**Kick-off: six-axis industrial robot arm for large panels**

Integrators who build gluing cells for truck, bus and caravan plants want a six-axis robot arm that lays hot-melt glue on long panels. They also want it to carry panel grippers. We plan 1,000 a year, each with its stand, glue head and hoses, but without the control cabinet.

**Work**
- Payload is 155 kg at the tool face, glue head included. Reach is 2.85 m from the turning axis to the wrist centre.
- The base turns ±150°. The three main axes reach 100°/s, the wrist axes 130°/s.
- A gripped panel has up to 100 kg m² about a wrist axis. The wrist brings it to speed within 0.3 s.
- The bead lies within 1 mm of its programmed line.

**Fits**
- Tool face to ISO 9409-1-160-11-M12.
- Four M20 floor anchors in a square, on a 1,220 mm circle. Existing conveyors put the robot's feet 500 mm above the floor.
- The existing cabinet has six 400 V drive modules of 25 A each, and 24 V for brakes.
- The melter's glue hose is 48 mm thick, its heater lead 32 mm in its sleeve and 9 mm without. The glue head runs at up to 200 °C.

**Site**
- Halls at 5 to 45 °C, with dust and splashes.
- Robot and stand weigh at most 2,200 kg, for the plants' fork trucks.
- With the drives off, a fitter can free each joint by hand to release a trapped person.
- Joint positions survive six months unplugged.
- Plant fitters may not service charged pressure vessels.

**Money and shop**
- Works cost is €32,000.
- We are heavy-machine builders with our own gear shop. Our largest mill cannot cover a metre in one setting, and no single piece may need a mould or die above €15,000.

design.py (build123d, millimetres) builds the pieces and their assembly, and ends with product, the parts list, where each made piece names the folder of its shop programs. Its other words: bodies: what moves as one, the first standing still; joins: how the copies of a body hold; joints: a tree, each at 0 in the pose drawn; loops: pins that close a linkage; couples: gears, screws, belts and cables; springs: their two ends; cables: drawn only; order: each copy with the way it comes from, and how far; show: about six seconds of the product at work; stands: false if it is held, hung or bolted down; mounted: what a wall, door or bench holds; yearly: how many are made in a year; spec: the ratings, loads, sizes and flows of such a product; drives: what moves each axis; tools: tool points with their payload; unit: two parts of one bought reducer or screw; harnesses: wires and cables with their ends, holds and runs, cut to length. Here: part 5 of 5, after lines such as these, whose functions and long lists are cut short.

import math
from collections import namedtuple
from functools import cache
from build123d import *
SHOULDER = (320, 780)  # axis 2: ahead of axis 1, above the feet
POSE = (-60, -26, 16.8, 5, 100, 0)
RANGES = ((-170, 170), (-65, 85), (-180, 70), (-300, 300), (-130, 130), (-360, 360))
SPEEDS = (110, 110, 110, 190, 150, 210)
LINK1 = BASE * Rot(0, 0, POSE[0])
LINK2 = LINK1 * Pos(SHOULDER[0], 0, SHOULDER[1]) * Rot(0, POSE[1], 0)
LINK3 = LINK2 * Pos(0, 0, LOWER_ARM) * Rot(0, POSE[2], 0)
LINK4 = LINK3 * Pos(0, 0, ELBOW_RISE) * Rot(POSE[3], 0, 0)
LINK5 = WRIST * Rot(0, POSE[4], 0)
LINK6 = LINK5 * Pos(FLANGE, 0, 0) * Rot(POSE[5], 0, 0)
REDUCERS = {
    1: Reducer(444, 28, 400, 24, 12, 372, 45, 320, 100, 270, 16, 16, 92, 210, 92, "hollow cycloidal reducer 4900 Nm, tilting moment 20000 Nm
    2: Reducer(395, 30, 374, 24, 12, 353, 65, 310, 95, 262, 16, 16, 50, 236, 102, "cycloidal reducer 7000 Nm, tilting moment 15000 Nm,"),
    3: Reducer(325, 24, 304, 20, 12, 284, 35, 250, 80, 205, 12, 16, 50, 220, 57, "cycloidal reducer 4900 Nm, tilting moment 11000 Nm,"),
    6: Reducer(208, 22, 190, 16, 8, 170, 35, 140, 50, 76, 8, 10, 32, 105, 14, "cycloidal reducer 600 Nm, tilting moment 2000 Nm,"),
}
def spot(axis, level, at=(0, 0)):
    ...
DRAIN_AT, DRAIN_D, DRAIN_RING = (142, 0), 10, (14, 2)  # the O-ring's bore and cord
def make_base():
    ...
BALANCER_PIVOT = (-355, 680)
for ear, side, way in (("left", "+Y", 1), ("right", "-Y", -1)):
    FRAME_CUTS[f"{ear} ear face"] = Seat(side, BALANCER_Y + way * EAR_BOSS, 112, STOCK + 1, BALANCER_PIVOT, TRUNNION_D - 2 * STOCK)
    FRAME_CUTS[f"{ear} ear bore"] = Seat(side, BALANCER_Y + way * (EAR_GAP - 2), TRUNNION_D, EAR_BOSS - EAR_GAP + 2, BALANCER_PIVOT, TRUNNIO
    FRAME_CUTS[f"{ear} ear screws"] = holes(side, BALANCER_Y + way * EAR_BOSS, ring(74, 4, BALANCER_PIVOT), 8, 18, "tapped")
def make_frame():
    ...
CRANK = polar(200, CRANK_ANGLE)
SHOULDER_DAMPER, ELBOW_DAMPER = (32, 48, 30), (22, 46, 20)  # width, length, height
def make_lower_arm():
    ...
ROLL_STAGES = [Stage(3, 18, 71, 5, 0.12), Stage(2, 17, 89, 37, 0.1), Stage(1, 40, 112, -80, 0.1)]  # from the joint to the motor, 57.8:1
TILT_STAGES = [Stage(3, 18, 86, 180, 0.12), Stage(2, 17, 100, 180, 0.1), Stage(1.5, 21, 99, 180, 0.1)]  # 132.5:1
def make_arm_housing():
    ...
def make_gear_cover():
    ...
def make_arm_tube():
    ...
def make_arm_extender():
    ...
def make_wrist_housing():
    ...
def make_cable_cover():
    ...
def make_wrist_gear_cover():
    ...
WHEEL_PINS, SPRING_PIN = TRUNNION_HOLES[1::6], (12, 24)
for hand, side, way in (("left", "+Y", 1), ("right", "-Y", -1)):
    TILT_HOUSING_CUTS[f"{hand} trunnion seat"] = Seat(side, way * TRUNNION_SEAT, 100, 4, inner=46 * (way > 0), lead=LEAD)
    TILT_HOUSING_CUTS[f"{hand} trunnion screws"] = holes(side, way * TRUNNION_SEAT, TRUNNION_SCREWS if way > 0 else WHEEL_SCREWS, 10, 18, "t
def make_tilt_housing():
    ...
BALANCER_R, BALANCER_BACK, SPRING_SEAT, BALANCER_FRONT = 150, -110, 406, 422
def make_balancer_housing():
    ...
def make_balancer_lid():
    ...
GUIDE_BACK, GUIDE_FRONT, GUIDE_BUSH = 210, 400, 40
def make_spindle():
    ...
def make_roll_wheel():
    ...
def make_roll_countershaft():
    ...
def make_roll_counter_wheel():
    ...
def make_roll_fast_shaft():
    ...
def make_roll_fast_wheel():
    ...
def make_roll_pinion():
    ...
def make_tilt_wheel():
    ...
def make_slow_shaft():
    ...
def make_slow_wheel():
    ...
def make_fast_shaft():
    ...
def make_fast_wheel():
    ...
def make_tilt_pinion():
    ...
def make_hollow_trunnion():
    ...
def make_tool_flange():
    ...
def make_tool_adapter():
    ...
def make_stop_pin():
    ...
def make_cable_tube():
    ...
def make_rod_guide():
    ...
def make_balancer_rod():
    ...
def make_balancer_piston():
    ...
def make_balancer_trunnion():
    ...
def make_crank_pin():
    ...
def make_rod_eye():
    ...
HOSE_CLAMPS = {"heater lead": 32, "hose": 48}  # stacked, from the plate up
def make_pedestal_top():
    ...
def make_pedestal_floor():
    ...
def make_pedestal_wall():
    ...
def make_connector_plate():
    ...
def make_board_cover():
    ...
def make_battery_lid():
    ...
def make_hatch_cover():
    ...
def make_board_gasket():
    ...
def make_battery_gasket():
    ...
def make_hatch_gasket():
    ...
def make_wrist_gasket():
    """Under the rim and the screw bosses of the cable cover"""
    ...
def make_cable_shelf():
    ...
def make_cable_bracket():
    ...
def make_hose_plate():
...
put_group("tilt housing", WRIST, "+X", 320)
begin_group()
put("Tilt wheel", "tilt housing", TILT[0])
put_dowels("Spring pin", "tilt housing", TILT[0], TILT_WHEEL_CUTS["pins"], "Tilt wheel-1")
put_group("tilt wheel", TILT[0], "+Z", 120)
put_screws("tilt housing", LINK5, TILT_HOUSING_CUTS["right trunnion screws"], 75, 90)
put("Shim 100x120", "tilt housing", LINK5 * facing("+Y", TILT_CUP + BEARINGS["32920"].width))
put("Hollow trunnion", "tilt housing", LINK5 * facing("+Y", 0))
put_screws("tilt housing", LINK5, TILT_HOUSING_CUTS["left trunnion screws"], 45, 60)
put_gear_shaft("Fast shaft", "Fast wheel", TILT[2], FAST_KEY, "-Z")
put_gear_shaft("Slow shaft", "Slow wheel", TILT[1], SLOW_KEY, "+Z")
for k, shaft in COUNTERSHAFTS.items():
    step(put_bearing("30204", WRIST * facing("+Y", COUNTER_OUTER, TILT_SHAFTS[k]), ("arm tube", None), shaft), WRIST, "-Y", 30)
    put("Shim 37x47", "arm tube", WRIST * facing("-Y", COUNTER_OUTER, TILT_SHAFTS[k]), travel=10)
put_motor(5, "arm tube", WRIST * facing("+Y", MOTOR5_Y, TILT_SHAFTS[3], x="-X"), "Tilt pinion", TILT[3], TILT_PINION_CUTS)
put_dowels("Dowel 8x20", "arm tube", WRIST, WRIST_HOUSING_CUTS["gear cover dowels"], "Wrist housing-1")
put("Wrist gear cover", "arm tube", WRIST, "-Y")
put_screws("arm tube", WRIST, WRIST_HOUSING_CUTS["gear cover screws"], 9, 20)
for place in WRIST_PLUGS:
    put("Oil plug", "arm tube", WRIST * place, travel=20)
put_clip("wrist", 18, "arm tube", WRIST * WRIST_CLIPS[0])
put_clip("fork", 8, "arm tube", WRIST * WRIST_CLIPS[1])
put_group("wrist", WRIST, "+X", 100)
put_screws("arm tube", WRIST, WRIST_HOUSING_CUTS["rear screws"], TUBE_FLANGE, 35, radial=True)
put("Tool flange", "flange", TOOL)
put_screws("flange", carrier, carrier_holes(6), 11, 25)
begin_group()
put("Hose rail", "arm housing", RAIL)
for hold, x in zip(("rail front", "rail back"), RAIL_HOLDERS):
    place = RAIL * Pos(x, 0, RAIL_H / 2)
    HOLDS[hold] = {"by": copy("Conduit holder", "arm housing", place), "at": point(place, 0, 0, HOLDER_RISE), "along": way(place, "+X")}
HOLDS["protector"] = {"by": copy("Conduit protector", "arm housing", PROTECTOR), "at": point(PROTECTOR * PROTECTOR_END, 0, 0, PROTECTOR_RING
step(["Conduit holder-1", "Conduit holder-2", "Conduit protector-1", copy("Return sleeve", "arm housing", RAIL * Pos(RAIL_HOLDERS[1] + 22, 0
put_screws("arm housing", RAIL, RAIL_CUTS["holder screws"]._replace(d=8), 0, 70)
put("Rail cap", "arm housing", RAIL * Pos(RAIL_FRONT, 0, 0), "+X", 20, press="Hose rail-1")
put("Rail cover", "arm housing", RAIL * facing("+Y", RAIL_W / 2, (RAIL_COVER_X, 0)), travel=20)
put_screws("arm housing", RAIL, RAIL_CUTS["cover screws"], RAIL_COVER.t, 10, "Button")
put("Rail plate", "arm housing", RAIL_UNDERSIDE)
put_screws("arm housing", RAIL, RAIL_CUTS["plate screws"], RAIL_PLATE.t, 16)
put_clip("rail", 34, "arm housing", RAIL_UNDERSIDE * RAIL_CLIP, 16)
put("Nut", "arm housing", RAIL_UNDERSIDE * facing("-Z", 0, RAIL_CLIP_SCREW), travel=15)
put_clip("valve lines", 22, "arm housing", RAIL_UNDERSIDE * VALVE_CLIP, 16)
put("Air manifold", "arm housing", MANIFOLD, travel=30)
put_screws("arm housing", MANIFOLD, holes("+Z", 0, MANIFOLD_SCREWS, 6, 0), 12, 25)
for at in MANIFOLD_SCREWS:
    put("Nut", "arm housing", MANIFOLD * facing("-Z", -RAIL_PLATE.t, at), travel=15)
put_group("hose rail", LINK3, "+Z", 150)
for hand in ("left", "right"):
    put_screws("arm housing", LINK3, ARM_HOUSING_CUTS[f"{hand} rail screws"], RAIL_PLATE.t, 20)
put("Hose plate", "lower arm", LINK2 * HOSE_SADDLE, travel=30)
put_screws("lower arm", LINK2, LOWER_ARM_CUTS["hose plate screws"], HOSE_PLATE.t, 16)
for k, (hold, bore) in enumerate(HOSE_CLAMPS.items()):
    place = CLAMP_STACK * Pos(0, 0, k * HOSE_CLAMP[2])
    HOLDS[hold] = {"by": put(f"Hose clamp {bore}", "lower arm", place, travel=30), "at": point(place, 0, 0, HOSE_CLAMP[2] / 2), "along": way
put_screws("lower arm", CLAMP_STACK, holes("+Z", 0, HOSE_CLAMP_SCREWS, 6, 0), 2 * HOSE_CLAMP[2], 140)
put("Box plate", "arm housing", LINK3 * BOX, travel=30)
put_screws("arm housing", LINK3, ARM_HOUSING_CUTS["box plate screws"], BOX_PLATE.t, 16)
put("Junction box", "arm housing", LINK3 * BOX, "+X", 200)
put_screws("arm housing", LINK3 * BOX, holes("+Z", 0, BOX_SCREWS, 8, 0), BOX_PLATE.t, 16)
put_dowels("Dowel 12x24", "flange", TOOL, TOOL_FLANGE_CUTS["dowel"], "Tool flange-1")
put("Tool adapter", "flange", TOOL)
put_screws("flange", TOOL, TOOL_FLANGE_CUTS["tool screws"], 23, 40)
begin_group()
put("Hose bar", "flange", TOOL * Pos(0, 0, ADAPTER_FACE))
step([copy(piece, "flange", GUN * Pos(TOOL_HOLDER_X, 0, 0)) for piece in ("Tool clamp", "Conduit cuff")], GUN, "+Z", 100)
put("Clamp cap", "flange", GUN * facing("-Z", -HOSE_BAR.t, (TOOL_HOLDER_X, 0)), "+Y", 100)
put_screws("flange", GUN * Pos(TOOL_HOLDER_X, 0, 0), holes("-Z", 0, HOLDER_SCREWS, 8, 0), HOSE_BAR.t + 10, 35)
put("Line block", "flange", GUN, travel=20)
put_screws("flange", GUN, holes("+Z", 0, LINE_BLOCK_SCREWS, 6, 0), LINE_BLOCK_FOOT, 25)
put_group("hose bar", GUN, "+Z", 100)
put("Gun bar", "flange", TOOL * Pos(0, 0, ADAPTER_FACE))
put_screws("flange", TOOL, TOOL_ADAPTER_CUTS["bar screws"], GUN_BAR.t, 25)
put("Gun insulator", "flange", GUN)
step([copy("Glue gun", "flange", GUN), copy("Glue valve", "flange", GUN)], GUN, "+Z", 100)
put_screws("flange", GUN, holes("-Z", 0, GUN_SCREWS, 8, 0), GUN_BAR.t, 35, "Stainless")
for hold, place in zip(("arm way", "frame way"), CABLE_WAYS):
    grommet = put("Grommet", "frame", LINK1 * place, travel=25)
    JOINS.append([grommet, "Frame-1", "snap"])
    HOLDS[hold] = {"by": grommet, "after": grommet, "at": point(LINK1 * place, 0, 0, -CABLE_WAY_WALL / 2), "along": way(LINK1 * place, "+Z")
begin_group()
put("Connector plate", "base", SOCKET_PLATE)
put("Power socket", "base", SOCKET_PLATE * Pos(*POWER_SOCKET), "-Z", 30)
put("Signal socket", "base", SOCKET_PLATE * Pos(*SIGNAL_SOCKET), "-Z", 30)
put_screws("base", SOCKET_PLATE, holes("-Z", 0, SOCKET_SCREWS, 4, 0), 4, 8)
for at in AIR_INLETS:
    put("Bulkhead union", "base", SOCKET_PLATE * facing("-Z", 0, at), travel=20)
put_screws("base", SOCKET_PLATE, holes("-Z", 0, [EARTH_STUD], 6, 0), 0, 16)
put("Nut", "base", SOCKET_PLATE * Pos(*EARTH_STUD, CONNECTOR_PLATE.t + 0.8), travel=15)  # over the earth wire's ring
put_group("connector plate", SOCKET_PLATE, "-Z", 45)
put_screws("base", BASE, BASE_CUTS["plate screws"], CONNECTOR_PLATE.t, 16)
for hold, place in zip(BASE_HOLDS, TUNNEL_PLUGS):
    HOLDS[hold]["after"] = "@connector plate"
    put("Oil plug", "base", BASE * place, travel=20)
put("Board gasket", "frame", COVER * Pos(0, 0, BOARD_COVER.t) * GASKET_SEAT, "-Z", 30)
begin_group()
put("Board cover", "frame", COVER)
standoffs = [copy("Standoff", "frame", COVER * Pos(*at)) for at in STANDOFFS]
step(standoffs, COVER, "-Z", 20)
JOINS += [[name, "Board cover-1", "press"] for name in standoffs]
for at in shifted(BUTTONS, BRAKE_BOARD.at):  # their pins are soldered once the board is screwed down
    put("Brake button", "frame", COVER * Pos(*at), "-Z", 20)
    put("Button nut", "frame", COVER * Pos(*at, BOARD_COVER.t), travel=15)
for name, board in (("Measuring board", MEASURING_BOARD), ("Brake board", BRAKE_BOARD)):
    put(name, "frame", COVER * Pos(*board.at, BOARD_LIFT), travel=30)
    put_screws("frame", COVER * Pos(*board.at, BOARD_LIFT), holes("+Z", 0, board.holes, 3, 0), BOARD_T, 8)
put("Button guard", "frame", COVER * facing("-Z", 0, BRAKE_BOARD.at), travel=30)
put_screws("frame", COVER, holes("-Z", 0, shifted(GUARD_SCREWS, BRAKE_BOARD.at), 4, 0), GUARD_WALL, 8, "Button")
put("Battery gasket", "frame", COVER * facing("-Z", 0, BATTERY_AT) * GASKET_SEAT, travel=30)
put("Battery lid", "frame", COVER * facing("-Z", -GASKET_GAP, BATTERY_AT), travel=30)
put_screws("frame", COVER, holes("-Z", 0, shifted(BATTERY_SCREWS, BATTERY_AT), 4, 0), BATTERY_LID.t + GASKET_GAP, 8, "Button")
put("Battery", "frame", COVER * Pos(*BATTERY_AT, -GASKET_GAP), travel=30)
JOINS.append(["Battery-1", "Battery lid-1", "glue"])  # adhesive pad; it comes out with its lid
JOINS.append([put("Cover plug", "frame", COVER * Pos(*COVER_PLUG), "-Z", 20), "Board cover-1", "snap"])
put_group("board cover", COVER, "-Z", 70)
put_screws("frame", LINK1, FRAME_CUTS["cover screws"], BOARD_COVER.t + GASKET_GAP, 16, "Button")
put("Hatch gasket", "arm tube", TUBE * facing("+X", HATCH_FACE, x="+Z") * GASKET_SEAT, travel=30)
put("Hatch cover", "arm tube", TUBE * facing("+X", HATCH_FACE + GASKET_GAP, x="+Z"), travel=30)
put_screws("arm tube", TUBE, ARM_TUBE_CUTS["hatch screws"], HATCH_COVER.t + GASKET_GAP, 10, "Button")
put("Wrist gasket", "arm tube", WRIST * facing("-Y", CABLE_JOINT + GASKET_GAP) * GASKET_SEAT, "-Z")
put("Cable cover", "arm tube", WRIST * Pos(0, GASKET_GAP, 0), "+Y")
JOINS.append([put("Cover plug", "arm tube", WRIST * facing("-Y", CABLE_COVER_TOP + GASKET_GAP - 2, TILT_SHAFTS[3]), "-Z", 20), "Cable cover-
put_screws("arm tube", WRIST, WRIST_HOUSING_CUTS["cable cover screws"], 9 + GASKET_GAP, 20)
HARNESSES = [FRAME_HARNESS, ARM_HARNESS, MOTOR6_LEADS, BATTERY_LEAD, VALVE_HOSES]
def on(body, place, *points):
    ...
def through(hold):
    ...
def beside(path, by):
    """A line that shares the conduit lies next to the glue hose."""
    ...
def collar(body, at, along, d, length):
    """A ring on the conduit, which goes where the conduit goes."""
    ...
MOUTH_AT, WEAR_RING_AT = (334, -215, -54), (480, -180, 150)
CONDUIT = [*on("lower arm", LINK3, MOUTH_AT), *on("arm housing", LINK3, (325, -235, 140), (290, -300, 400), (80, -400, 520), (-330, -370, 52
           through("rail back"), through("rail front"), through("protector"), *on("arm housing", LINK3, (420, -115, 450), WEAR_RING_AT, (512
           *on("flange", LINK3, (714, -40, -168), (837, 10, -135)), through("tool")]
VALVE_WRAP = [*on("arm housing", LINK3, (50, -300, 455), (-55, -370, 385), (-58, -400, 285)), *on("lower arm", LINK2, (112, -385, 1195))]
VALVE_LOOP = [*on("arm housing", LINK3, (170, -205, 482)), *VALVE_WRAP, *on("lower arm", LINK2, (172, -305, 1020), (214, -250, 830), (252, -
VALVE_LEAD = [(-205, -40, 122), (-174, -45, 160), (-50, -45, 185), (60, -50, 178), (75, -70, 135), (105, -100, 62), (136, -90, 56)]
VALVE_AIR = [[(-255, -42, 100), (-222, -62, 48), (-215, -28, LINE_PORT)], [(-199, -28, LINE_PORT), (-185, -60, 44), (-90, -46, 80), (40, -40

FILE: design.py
HOSE_PACK = [
    {"d": HOSE_CLAMPS["hose"], "finish": "black rubber",
     "through": [through("hose foot"), *on("frame", LINK1, (60, -450, 500)), *on("lower arm", LINK2, (-90, -450, -70), (100, -410, 80), (205, -345, 190), (232, -306, 320), (262, -255, 500)), through("hose"), CONDUIT[0]]},
    {"d": HOSE_CLAMPS["heater lead"], "finish": "black rubber",
     "through": [through("heater foot"), *on("frame", LINK1, (50, -440, 560)), *on("lower arm", LINK2, (-100, -440, -10), (75, -395, 125), (170, -335, 225), (205, -298, 360), (230, -245, 510)), through("heater lead")]},
    {"d": 9, "finish": "grey plastic", "through": [through("heater lead"), *on("lower arm", LINK2, (246, -222, 840)), *beside(CONDUIT, (-20, -22, 0)), *on("flange", GUN, (-150, 32, 112), (20, 34, 118), (110, 16, 138))]},
    {"d": CONDUIT_D - 2, "finish": "black plastic", "through": CONDUIT},
    collar("lower arm", Vector(MOUTH_AT) + (0, 0, 20), (-1, -1, 20), 92, 44),
    collar("arm housing", WEAR_RING_AT, (1, 0, -4), 112, 48),
    {"d": HOSE_CLAMPS["hose"], "finish": "black rubber", "through": [through("tool"), *on("flange", GUN, (-150, 0, 108), (0, 0, 117), (110, 0, 119))]},
    *[{"d": 8, "finish": "stainless steel",
       "through": [*on("arm housing", MANIFOLD, (x, 0, 44), (x, -20, 72)), *beside(VALVE_LOOP, (x, 0, 0)), *beside(CONDUIT, (x - 14, 26, 0)), *on("flange", GUN, *line)]} for x, line in ((-5, VALVE_LEAD), (5, VALVE_AIR[0]))],
    {"d": 8, "finish": "stainless steel", "through": on("flange", GUN, *VALVE_AIR[1])},
    {"d": 56, "finish": "black rubber", "through": VALVE_WRAP},
]

# ---------------------------------------------------------------- joints and drives
LINKS = ["base", "frame", "lower arm", "arm housing", "arm tube", "tilt housing", "flange"]
AXES = [(LINK1, "+Z"), (LINK2, "+Y"), (LINK3, "+Y"), (LINK4, "+X"), (LINK5, "+Y"), (LINK6, "+X")]
TORQUES = {1: (4600, 9800), 2: (7000, 17500), 3: (4800, 12000), 4: (1020, 2500), 5: (980, 2400), 6: (600, 1500)}  # rated and peak N m: motor x ratio x efficiency, or the reducer's limit
# Weight and payload, of which the glue head is a part, ask up to 12,300 N m of axis 2. The balancer leaves 6,500 of it at most: lifting at 82% takes 34 N m of the motor's 36.


def hinge(name, on, moves, place, side="+Z", **more):
    return dict(name=name, type="hinge", on=on, moves=moves, at=point(place, 0, 0, 0), axis=way(place, side), **more)


def balancer_span(angle):
    """From the balancer's pivot to the crank pin, with axis 2 at that angle."""
    return (Pos(SHOULDER[0], 0, SHOULDER[1]) * Rot(0, angle, 0) * Pos(CRANK[0], 0, CRANK[1])).position - spot("Y", 0, BALANCER_PIVOT)


JOINTS = [
    *[hinge(f"axis {k + 1}", LINKS[k], LINKS[k + 1], *AXES[k], range=[end - POSE[k] for end in RANGES[k]]) for k in range(6)],
    *[hinge(f"rotor {n}", body_of(housing), f"rotor {n}", place, "-Z" if n in (4, 5) else "+Z") for n, (place, housing, _) in DRIVES.items()],
    hinge("roll countershaft", "arm housing", "roll countershaft", ROLL[1] * Pos(0, 0, 400)),
    hinge("roll fast shaft", "arm housing", "roll fast shaft", ROLL[2] * Pos(0, 0, 400)),
    hinge("slow shaft", "arm tube", "slow shaft", TILT[1] * Pos(0, 0, 150)),
    hinge("fast shaft", "arm tube", "fast shaft", TILT[2] * Pos(0, 0, 150)),
    hinge("balancer swing", "frame", "balancer", BALANCER, "+X"),
    dict(name="balancer stroke", type="slide", on="balancer", moves="balancer rod", at=point(BALANCER, 0, 0, (GUIDE_BACK + GUIDE_FRONT) / 2), axis=way(BALANCER, "+Z"),
         range=[balancer_span(angle).length - BALANCER_SPAN.length for angle in (0, RANGES[1][1])]),
]
GEAR_PAIRS = [
    ("roll countershaft", "axis 4", ROLL_STAGES[0], "Roll countershaft-1", "Roll wheel-1"),
    ("roll fast shaft", "roll countershaft", ROLL_STAGES[1], "Roll fast shaft-1", "Roll counter wheel-1"),
    ("rotor 4", "roll fast shaft", ROLL_STAGES[2], "Roll pinion-1", "Roll fast wheel-1"),
    ("slow shaft", "axis 5", TILT_STAGES[0], "Slow shaft-1", "Tilt wheel-1"),
    ("fast shaft", "slow shaft", TILT_STAGES[1], "Fast shaft-1", "Slow wheel-1"),
    ("rotor 5", "fast shaft", TILT_STAGES[2], "Tilt pinion-1", "Fast wheel-1"),
]


def copies(piece, shape):
    return [place * shape for place in PLACES[piece]]


if __name__ == "__main__":
    assembly = Compound(children=[
        *copies("Pedestal floor", make_pedestal_floor()),  # Pedestal floor
        *copies("Pedestal wall", make_pedestal_wall()),  # Pedestal wall
        *copies("Pedestal top", make_pedestal_top()),  # Pedestal top
        *copies("Frame", make_frame()),  # Frame
        *copies("Stop pin", make_stop_pin()),  # Stop pin
        *copies("Base", make_base()),  # Base
        *copies("Cable tube", make_cable_tube()),  # Cable tube
        *copies("Cable bracket", make_cable_bracket()),  # Cable bracket
        *copies("Cable shelf", make_cable_shelf()),  # Cable shelf
        *copies("Lower arm", make_lower_arm()),  # Lower arm
        *copies("Balancer housing", make_balancer_housing()),  # Balancer housing
        *copies("Rod guide", make_rod_guide()),  # Rod guide
        *copies("Outer spring", make_outer_spring()),  # Outer spring
        *copies("Inner spring", make_inner_spring()),  # Inner spring
        *copies("Core spring", make_core_spring()),  # Core spring
        *copies("Balancer rod", make_balancer_rod()),  # Balancer rod
        *copies("Balancer piston", make_balancer_piston()),  # Balancer piston
        *copies("Balancer lid", make_balancer_lid()),  # Balancer lid
        *copies("Rod eye", make_rod_eye()),  # Rod eye
        *copies("Balancer trunnion", make_balancer_trunnion()),  # Balancer trunnion
        *copies("Crank pin", make_crank_pin()),  # Crank pin
        *copies("Arm housing", make_arm_housing()),  # Arm housing
        *copies("Spindle", make_spindle()),  # Spindle
        *copies("Roll wheel", make_roll_wheel()),  # Roll wheel
        *copies("Roll countershaft", make_roll_countershaft()),  # Roll countershaft
        *copies("Roll counter wheel", make_roll_counter_wheel()),  # Roll counter wheel
        *copies("Roll fast shaft", make_roll_fast_shaft()),  # Roll fast shaft
        *copies("Roll fast wheel", make_roll_fast_wheel()),  # Roll fast wheel
        *copies("Gear cover", make_gear_cover()),  # Gear cover
        *copies("Roll pinion", make_roll_pinion()),  # Roll pinion
        *copies("Arm tube", make_arm_tube()),  # Arm tube
        *copies("Arm extender", make_arm_extender()),  # Arm extender
        *copies("Wrist housing", make_wrist_housing()),  # Wrist housing
        *copies("Tilt housing", make_tilt_housing()),  # Tilt housing
        *copies("Tilt wheel", make_tilt_wheel()),  # Tilt wheel
        *copies("Hollow trunnion", make_hollow_trunnion()),  # Hollow trunnion
        *copies("Fast shaft", make_fast_shaft()),  # Fast shaft
        *copies("Fast wheel", make_fast_wheel()),  # Fast wheel
        *copies("Slow shaft", make_slow_shaft()),  # Slow shaft
        *copies("Slow wheel", make_slow_wheel()),  # Slow wheel
        *copies("Tilt pinion", make_tilt_pinion()),  # Tilt pinion
        *copies("Wrist gear cover", make_wrist_gear_cover()),  # Wrist gear cover
        *copies("Tool flange", make_tool_flange()),  # Tool flange
        *copies("Hose rail", make_hose_rail()),  # Hose rail
        *copies("Rail cover", make_rail_cover()),  # Rail cover
        *copies("Hose plate", make_hose_plate()),  # Hose plate
        *copies("Rail plate", make_rail_plate()),  # Rail plate
        *copies("Box plate", make_box_plate()),  # Box plate
        *copies("Tool adapter", make_tool_adapter()),  # Tool adapter
        *copies("Gun bar", make_gun_bar()),  # Gun bar
        *copies("Hose bar", make_hose_bar()),  # Hose bar
        *copies("Connector plate", make_connector_plate()),  # Connector plate
        *copies("Board cover", make_board_cover()),  # Board cover
        *copies("Measuring board", make_measuring_board()),  # Measuring board
        *copies("Brake board", make_brake_board()),  # Brake board
        *copies("Button guard", make_button_guard()),  # Button guard
        *copies("Battery lid", make_battery_lid()),  # Battery lid
        *copies("Hatch cover", make_hatch_cover()),  # Hatch cover
        *copies("Cable cover", make_cable_cover()),  # Cable cover
        *copies("Board gasket", make_board_gasket()),  # Board gasket
        *copies("Battery gasket", make_battery_gasket()),  # Battery gasket
        *copies("Hatch gasket", make_hatch_gasket()),  # Hatch gasket
        *copies("Wrist gasket", make_wrist_gasket()),  # Wrist gasket
        *copies("Reducer 1 case", make_reducer_case(1)),  # Reducer 1 case
        *copies("Reducer 1 seal", make_reducer_seal(1)),  # Reducer 1 seal
        *copies("Reducer 1 carrier", make_reducer_carrier(1)),  # Reducer 1 carrier
        *copies("Lip seal 90x110x12", make_lip_seal("90x110x12")),  # Lip seal 90x110x12
        *copies("P-clip 20 band", make_clip_band(20)),  # P-clip 20 band
        *copies("P-clip 20 liner", make_clip_liner(20)),  # P-clip 20 liner
        *copies("P-clip 25 band", make_clip_band(25)),  # P-clip 25 band
        *copies("P-clip 25 liner", make_clip_liner(25)),  # P-clip 25 liner
        *copies("Drain seal", o_ring(*DRAIN_RING)),  # Drain seal
        *copies("Dowel 20x40", make_dowel(20, 40)),  # Dowel 20x40
        *copies("Foot bolt", make_foot_bolt()),  # Foot bolt
        *copies("Oil plug", make_oil_plug()),  # Oil plug
        *copies("Short motor housing", make_motor_housing("Short motor")),  # Short motor housing
        *copies("Short motor stator", make_motor_stator("Short motor")),  # Short motor stator
        *copies("Short motor brake", make_motor_brake("Short motor")),  # Short motor brake
        *copies("Short motor resolver", make_motor_resolver("Short motor")),  # Short motor resolver
        *copies("Short motor seal", make_motor_seal("Short motor")),  # Short motor seal
        *copies("Short motor rotor", make_motor_rotor("Short motor")),  # Short motor rotor
        *copies("Key 10x8x32", make_key("10x8x32")),  # Key 10x8x32
        *copies("Reducer 1 input", make_reducer_input(1)),  # Reducer 1 input
        *copies("P-clip 50 band", make_clip_band(50)),  # P-clip 50 band
        *copies("P-clip 50 liner", make_clip_liner(50)),  # P-clip 50 liner
        *copies("P-clip 34 band", make_clip_band(34)),  # P-clip 34 band
        *copies("P-clip 34 liner", make_clip_liner(34)),  # P-clip 34 liner
        *copies("Nut", make_nut()),  # Nut
        *copies("Grommet", make_grommet()),  # Grommet
        *copies("Reducer 2 case", make_reducer_case(2)),  # Reducer 2 case
        *copies("Reducer 2 seal", make_reducer_seal(2)),  # Reducer 2 seal
        *copies("Reducer 2 carrier", make_reducer_carrier(2)),  # Reducer 2 carrier
        *copies("Long motor housing", make_motor_housing("Long motor")),  # Long motor housing
        *copies("Long motor stator", make_motor_stator("Long motor")),  # Long motor stator
        *copies("Long motor brake", make_motor_brake("Long motor")),  # Long motor brake
        *copies("Long motor resolver", make_motor_resolver("Long motor")),  # Long motor resolver
        *copies("Long motor seal", make_motor_seal("Long motor")),  # Long motor seal
        *copies("Long motor rotor", make_motor_rotor("Long motor")),  # Long motor rotor
        *copies("Reducer 2 input", make_reducer_input(2)),  # Reducer 2 input
        *copies("Level plug", make_oil_plug()),  # Level plug
        *copies("Service cap", make_service_cap()),  # Service cap
        *copies("Shoulder damper", make_damper(*SHOULDER_DAMPER)),  # Shoulder damper
        *copies("Elbow damper", make_damper(*ELBOW_DAMPER)),  # Elbow damper
        *copies("Bush 40", make_bush(40)),  # Bush 40
        *copies("Bush 20", make_bush(20)),  # Bush 20
        *copies("Eye ring", make_eye_ring()),  # Eye ring
        *copies("Eye ball", make_eye_ball()),  # Eye ball
        *copies("Rod wiper", make_rod_wiper()),  # Rod wiper
        *copies("Bearing 32924 cup", make_bearing_cup("32924")),  # Bearing 32924 cup
        *copies("Bearing 32924 cone", make_bearing_cone("32924")),  # Bearing 32924 cone
        *copies("Lip seal 150x180x12", make_lip_seal("150x180x12")),  # Lip seal 150x180x12
        *copies("Bearing 32920 cup", make_bearing_cup("32920")),  # Bearing 32920 cup
        *copies("Bearing 32920 cone", make_bearing_cone("32920")),  # Bearing 32920 cone
        *copies("Bearing 30204 cup", make_bearing_cup("30204")),  # Bearing 30204 cup
        *copies("Bearing 30204 cone", make_bearing_cone("30204")),  # Bearing 30204 cone
        *copies("Key 14x9x32", make_key("14x9x32")),  # Key 14x9x32
        *copies("Lock nut", make_lock_nut()),  # Lock nut
        *copies("Key 8x7x14", make_key("8x7x14")),  # Key 8x7x14
        *copies("Key 8x7x32", make_key("8x7x32")),  # Key 8x7x32
        *copies("Dowel 8x20", make_dowel(8, 20)),  # Dowel 8x20

        *copies("Lip seal 60x80x8", make_lip_seal("60x80x8")),  # Lip seal 60x80x8
        *copies("Shim 37x47", make_shim(37, 47)),  # Shim 37x47
        *copies("Roll motor housing", make_motor_housing("Roll motor")),  # Roll motor housing
        *copies("Roll motor stator", make_motor_stator("Roll motor")),  # Roll motor stator
        *copies("Roll motor brake", make_motor_brake("Roll motor")),  # Roll motor brake
        *copies("Roll motor resolver", make_motor_resolver("Roll motor")),  # Roll motor resolver
        *copies("Roll motor seal", make_motor_seal("Roll motor")),  # Roll motor seal
        *copies("Roll motor rotor", make_motor_rotor("Roll motor")),  # Roll motor rotor
        *copies("Reducer 3 case", make_reducer_case(3)),  # Reducer 3 case
        *copies("Reducer 3 seal", make_reducer_seal(3)),  # Reducer 3 seal
        *copies("Reducer 3 carrier", make_reducer_carrier(3)),  # Reducer 3 carrier
        *copies("Reducer 3 input", make_reducer_input(3)),  # Reducer 3 input
        *copies("P-clip 18 band", make_clip_band(18)),  # P-clip 18 band
        *copies("P-clip 18 liner", make_clip_liner(18)),  # P-clip 18 liner
        *copies("P-clip 28 band", make_clip_band(28)),  # P-clip 28 band
        *copies("P-clip 28 liner", make_clip_liner(28)),  # P-clip 28 liner
        *copies("Lip seal 100x120x10", make_lip_seal("100x120x10")),  # Lip seal 100x120x10
        *copies("Lip seal 130x150x8", make_lip_seal("130x150x8")),  # Lip seal 130x150x8
        *copies("Reducer 6 case", make_reducer_case(6)),  # Reducer 6 case
        *copies("Reducer 6 seal", make_reducer_seal(6)),  # Reducer 6 seal
        *copies("Reducer 6 carrier", make_reducer_carrier(6)),  # Reducer 6 carrier
        *copies("Wrist motor housing", make_motor_housing("Wrist motor")),  # Wrist motor housing
        *copies("Wrist motor stator", make_motor_stator("Wrist motor")),  # Wrist motor stator
        *copies("Wrist motor brake", make_motor_brake("Wrist motor")),  # Wrist motor brake
        *copies("Wrist motor resolver", make_motor_resolver("Wrist motor")),  # Wrist motor resolver
        *copies("Wrist motor seal", make_motor_seal("Wrist motor")),  # Wrist motor seal
        *copies("Wrist motor rotor", make_motor_rotor("Wrist motor")),  # Wrist motor rotor
        *copies("Key 5x5x14", make_key("5x5x14")),  # Key 5x5x14
        *copies("Reducer 6 input", make_reducer_input(6)),  # Reducer 6 input
        *copies("Trunnion seal", make_trunnion_seal()),  # Trunnion seal
        *copies("Shim 100x120", make_shim(100, 120)),  # Shim 100x120
        *copies("P-clip 8 band", make_clip_band(8)),  # P-clip 8 band
        *copies("P-clip 8 liner", make_clip_liner(8)),  # P-clip 8 liner
        *copies("Conduit holder", make_conduit_holder()),  # Conduit holder
        *copies("Return sleeve", make_return_sleeve()),  # Return sleeve
        *copies("Conduit protector", make_conduit_protector()),  # Conduit protector
        *copies("Rail cap", make_rail_cap()),  # Rail cap
        *copies("P-clip 22 band", make_clip_band(22)),  # P-clip 22 band
        *copies("P-clip 22 liner", make_clip_liner(22)),  # P-clip 22 liner
        *copies("Air manifold", make_air_manifold()),  # Air manifold
        *copies("Junction box", make_junction_box()),  # Junction box
        *copies("Spring pin", make_spring_pin(*SPRING_PIN)),  # Spring pin
        *copies("Dowel 12x24", make_dowel(12, 24)),  # Dowel 12x24
        *copies("Glue gun", make_glue_gun()),  # Glue gun
        *copies("Glue valve", make_glue_valve()),  # Glue valve
        *copies("Gun insulator", make_gun_insulator()),  # Gun insulator
        *copies("Tool clamp", make_tool_clamp()),  # Tool clamp
        *copies("Clamp cap", make_clamp_cap()),  # Clamp cap
        *copies("Line block", make_line_block()),  # Line block
        *copies("Hose clamp 32", make_hose_clamp(32)),  # Hose clamp 32
        *copies("Hose clamp 48", make_hose_clamp(48)),  # Hose clamp 48
        *copies("Conduit cuff", make_conduit_cuff()),  # Conduit cuff
        *copies("Power socket", make_power_socket()),  # Power socket
        *copies("Signal socket", make_signal_socket()),  # Signal socket
        *copies("Bulkhead union", make_bulkhead_union()),  # Bulkhead union
        *copies("Standoff", make_standoff()),  # Standoff
        *copies("Brake button", make_brake_button()),  # Brake button
        *copies("Button nut", make_button_nut()),  # Button nut
        *copies("Battery", make_battery()),  # Battery
        *copies("Cover plug", make_cover_plug()),  # Cover plug
        *copies("Set screw M10x20", make_set_screw(10, 20)),  # Set screw M10x20
        *copies("Cap screw M12x50", make_cap_screw(12, 50)),  # Cap screw M12x50
        *copies("Cap screw M16x55", make_cap_screw(16, 55)),  # Cap screw M16x55
        *copies("Cap screw M16x45", make_cap_screw(16, 45)),  # Cap screw M16x45
        *copies("Stainless screw M8x35", make_cap_screw(8, 35)),  # Stainless screw M8x35
        *copies("Cap screw M6x12", make_cap_screw(6, 12)),  # Cap screw M6x12
        *copies("Cap screw M12x35", make_cap_screw(12, 35)),  # Cap screw M12x35
        *copies("Cap screw M6x16", make_cap_screw(6, 16)),  # Cap screw M6x16
        *copies("Cap screw M8x16", make_cap_screw(8, 16)),  # Cap screw M8x16
        *copies("Cap screw M6x10", make_cap_screw(6, 10)),  # Cap screw M6x10
        *copies("Cap screw M10x30", make_cap_screw(10, 30)),  # Cap screw M10x30
        *copies("Cap screw M8x20", make_cap_screw(8, 20)),  # Cap screw M8x20
        *copies("Cap screw M8x35", make_cap_screw(8, 35)),  # Cap screw M8x35
        *copies("Set screw M8x12", make_set_screw(8, 12)),  # Set screw M8x12
        *copies("Cap screw M12x40", make_cap_screw(12, 40)),  # Cap screw M12x40
        *copies("Cap screw M10x35", make_cap_screw(10, 35)),  # Cap screw M10x35
        *copies("Cap screw M8x30", make_cap_screw(8, 30)),  # Cap screw M8x30
        *copies("Cap screw M10x90", make_cap_screw(10, 90)),  # Cap screw M10x90
        *copies("Cap screw M10x60", make_cap_screw(10, 60)),  # Cap screw M10x60
        *copies("Set screw M5x8", make_set_screw(5, 8)),  # Set screw M5x8
        *copies("Cap screw M6x20", make_cap_screw(6, 20)),  # Cap screw M6x20
        *copies("Cap screw M10x25", make_cap_screw(10, 25)),  # Cap screw M10x25
        *copies("Cap screw M8x70", make_cap_screw(8, 70)),  # Cap screw M8x70
        *copies("Cap screw M6x140", make_cap_screw(6, 140)),  # Cap screw M6x140
        *copies("Cap screw M6x25", make_cap_screw(6, 25)),  # Cap screw M6x25
        *copies("Cap screw M10x20", make_cap_screw(10, 20)),  # Cap screw M10x20
        *copies("Cap screw M8x25", make_cap_screw(8, 25)),  # Cap screw M8x25
        *copies("Cap screw M4x8", make_cap_screw(4, 8)),  # Cap screw M4x8
        *copies("Cap screw M3x8", make_cap_screw(3, 8)),  # Cap screw M3x8
        *copies("Button screw M4x8", make_button_screw(4, 8)),  # Button screw M4x8
        *copies("Button screw M6x16", make_button_screw(6, 16)),  # Button screw M6x16
        *copies("Button screw M5x10", make_button_screw(5, 10)),  # Button screw M5x10
    ])

product = {
    "name": "Six-axis industrial robot, 155 kg at 2.85 m",
    "yearly": 1000,
    "pieces": PIECES,
    "bodies": BODIES,
    "joins": JOINS,
    "joints": JOINTS,
    "loops": [{"between": ["balancer rod", "lower arm"], "at": point(BALANCER_EYE, 0, 0, 0), "axis": way(LINK1, "+Y")}],
    "springs": [{"copy": f"{piece}-1", "from": ["balancer", point(BALANCER, 0, 0, SPRING_SEAT)], "to": ["balancer rod", point(BALANCER_EYE, 0, 0, level)]} for piece, level in SPRING_FEET.items()],
    "couples": [
        *[{"follows": f"rotor {n}", "drive": f"axis {n}", "ratio": -reducer.ratio, "between": [f"Reducer {n} input-1", f"Reducer {n} carrier-1"], "unit": True} for n, reducer in REDUCERS.items()],
        # The gear shafts' axes point against their joint's
        *[{"follows": follows, "drive": drive, "ratio": stage.wheel / stage.pinion * (1 if "axis" in drive else -1), "between": [pinion, wheel]} for follows, drive, stage, pinion, wheel in GEAR_PAIRS],
    ],
    "drives": [{"joint": f"axis {n}", "by": list(DRIVES[n][1:]), "rated": rated, "peak": peak, "speed": SPEEDS[n - 1], "brake": True} for n, (rated, peak) in TORQUES.items()],
    "tools": [{"on": "Tool flange-1", "at": point(TOOL, 0, 0, 0), "payload_kg": 155}],
    "harnesses": HARNESSES,
    "cables": HOSE_PACK,
    "order": BENCHES[0],
    "show": [
        {"move": {"axis 1": -25, "axis 2": 55, "axis 3": -5, "axis 5": -50}, "seconds": 1.6},
        {"move": {"axis 1": 25, "axis 4": 20, "axis 6": 50}, "seconds": 1.4},
        {"move": {"axis 2": 77, "axis 3": -42, "axis 4": -25, "axis 5": -35, "axis 6": -30}, "seconds": 1.4},
        {"move": {f"axis {n}": 0 for n in TORQUES}, "seconds": 1.8},
    ],
    "stands": False,
    "mounted": ["Pedestal floor-1"],
    "spec": {"grams": 1_920_000, "mates": [["Tool flange-1", "PCD 160"]]},
}
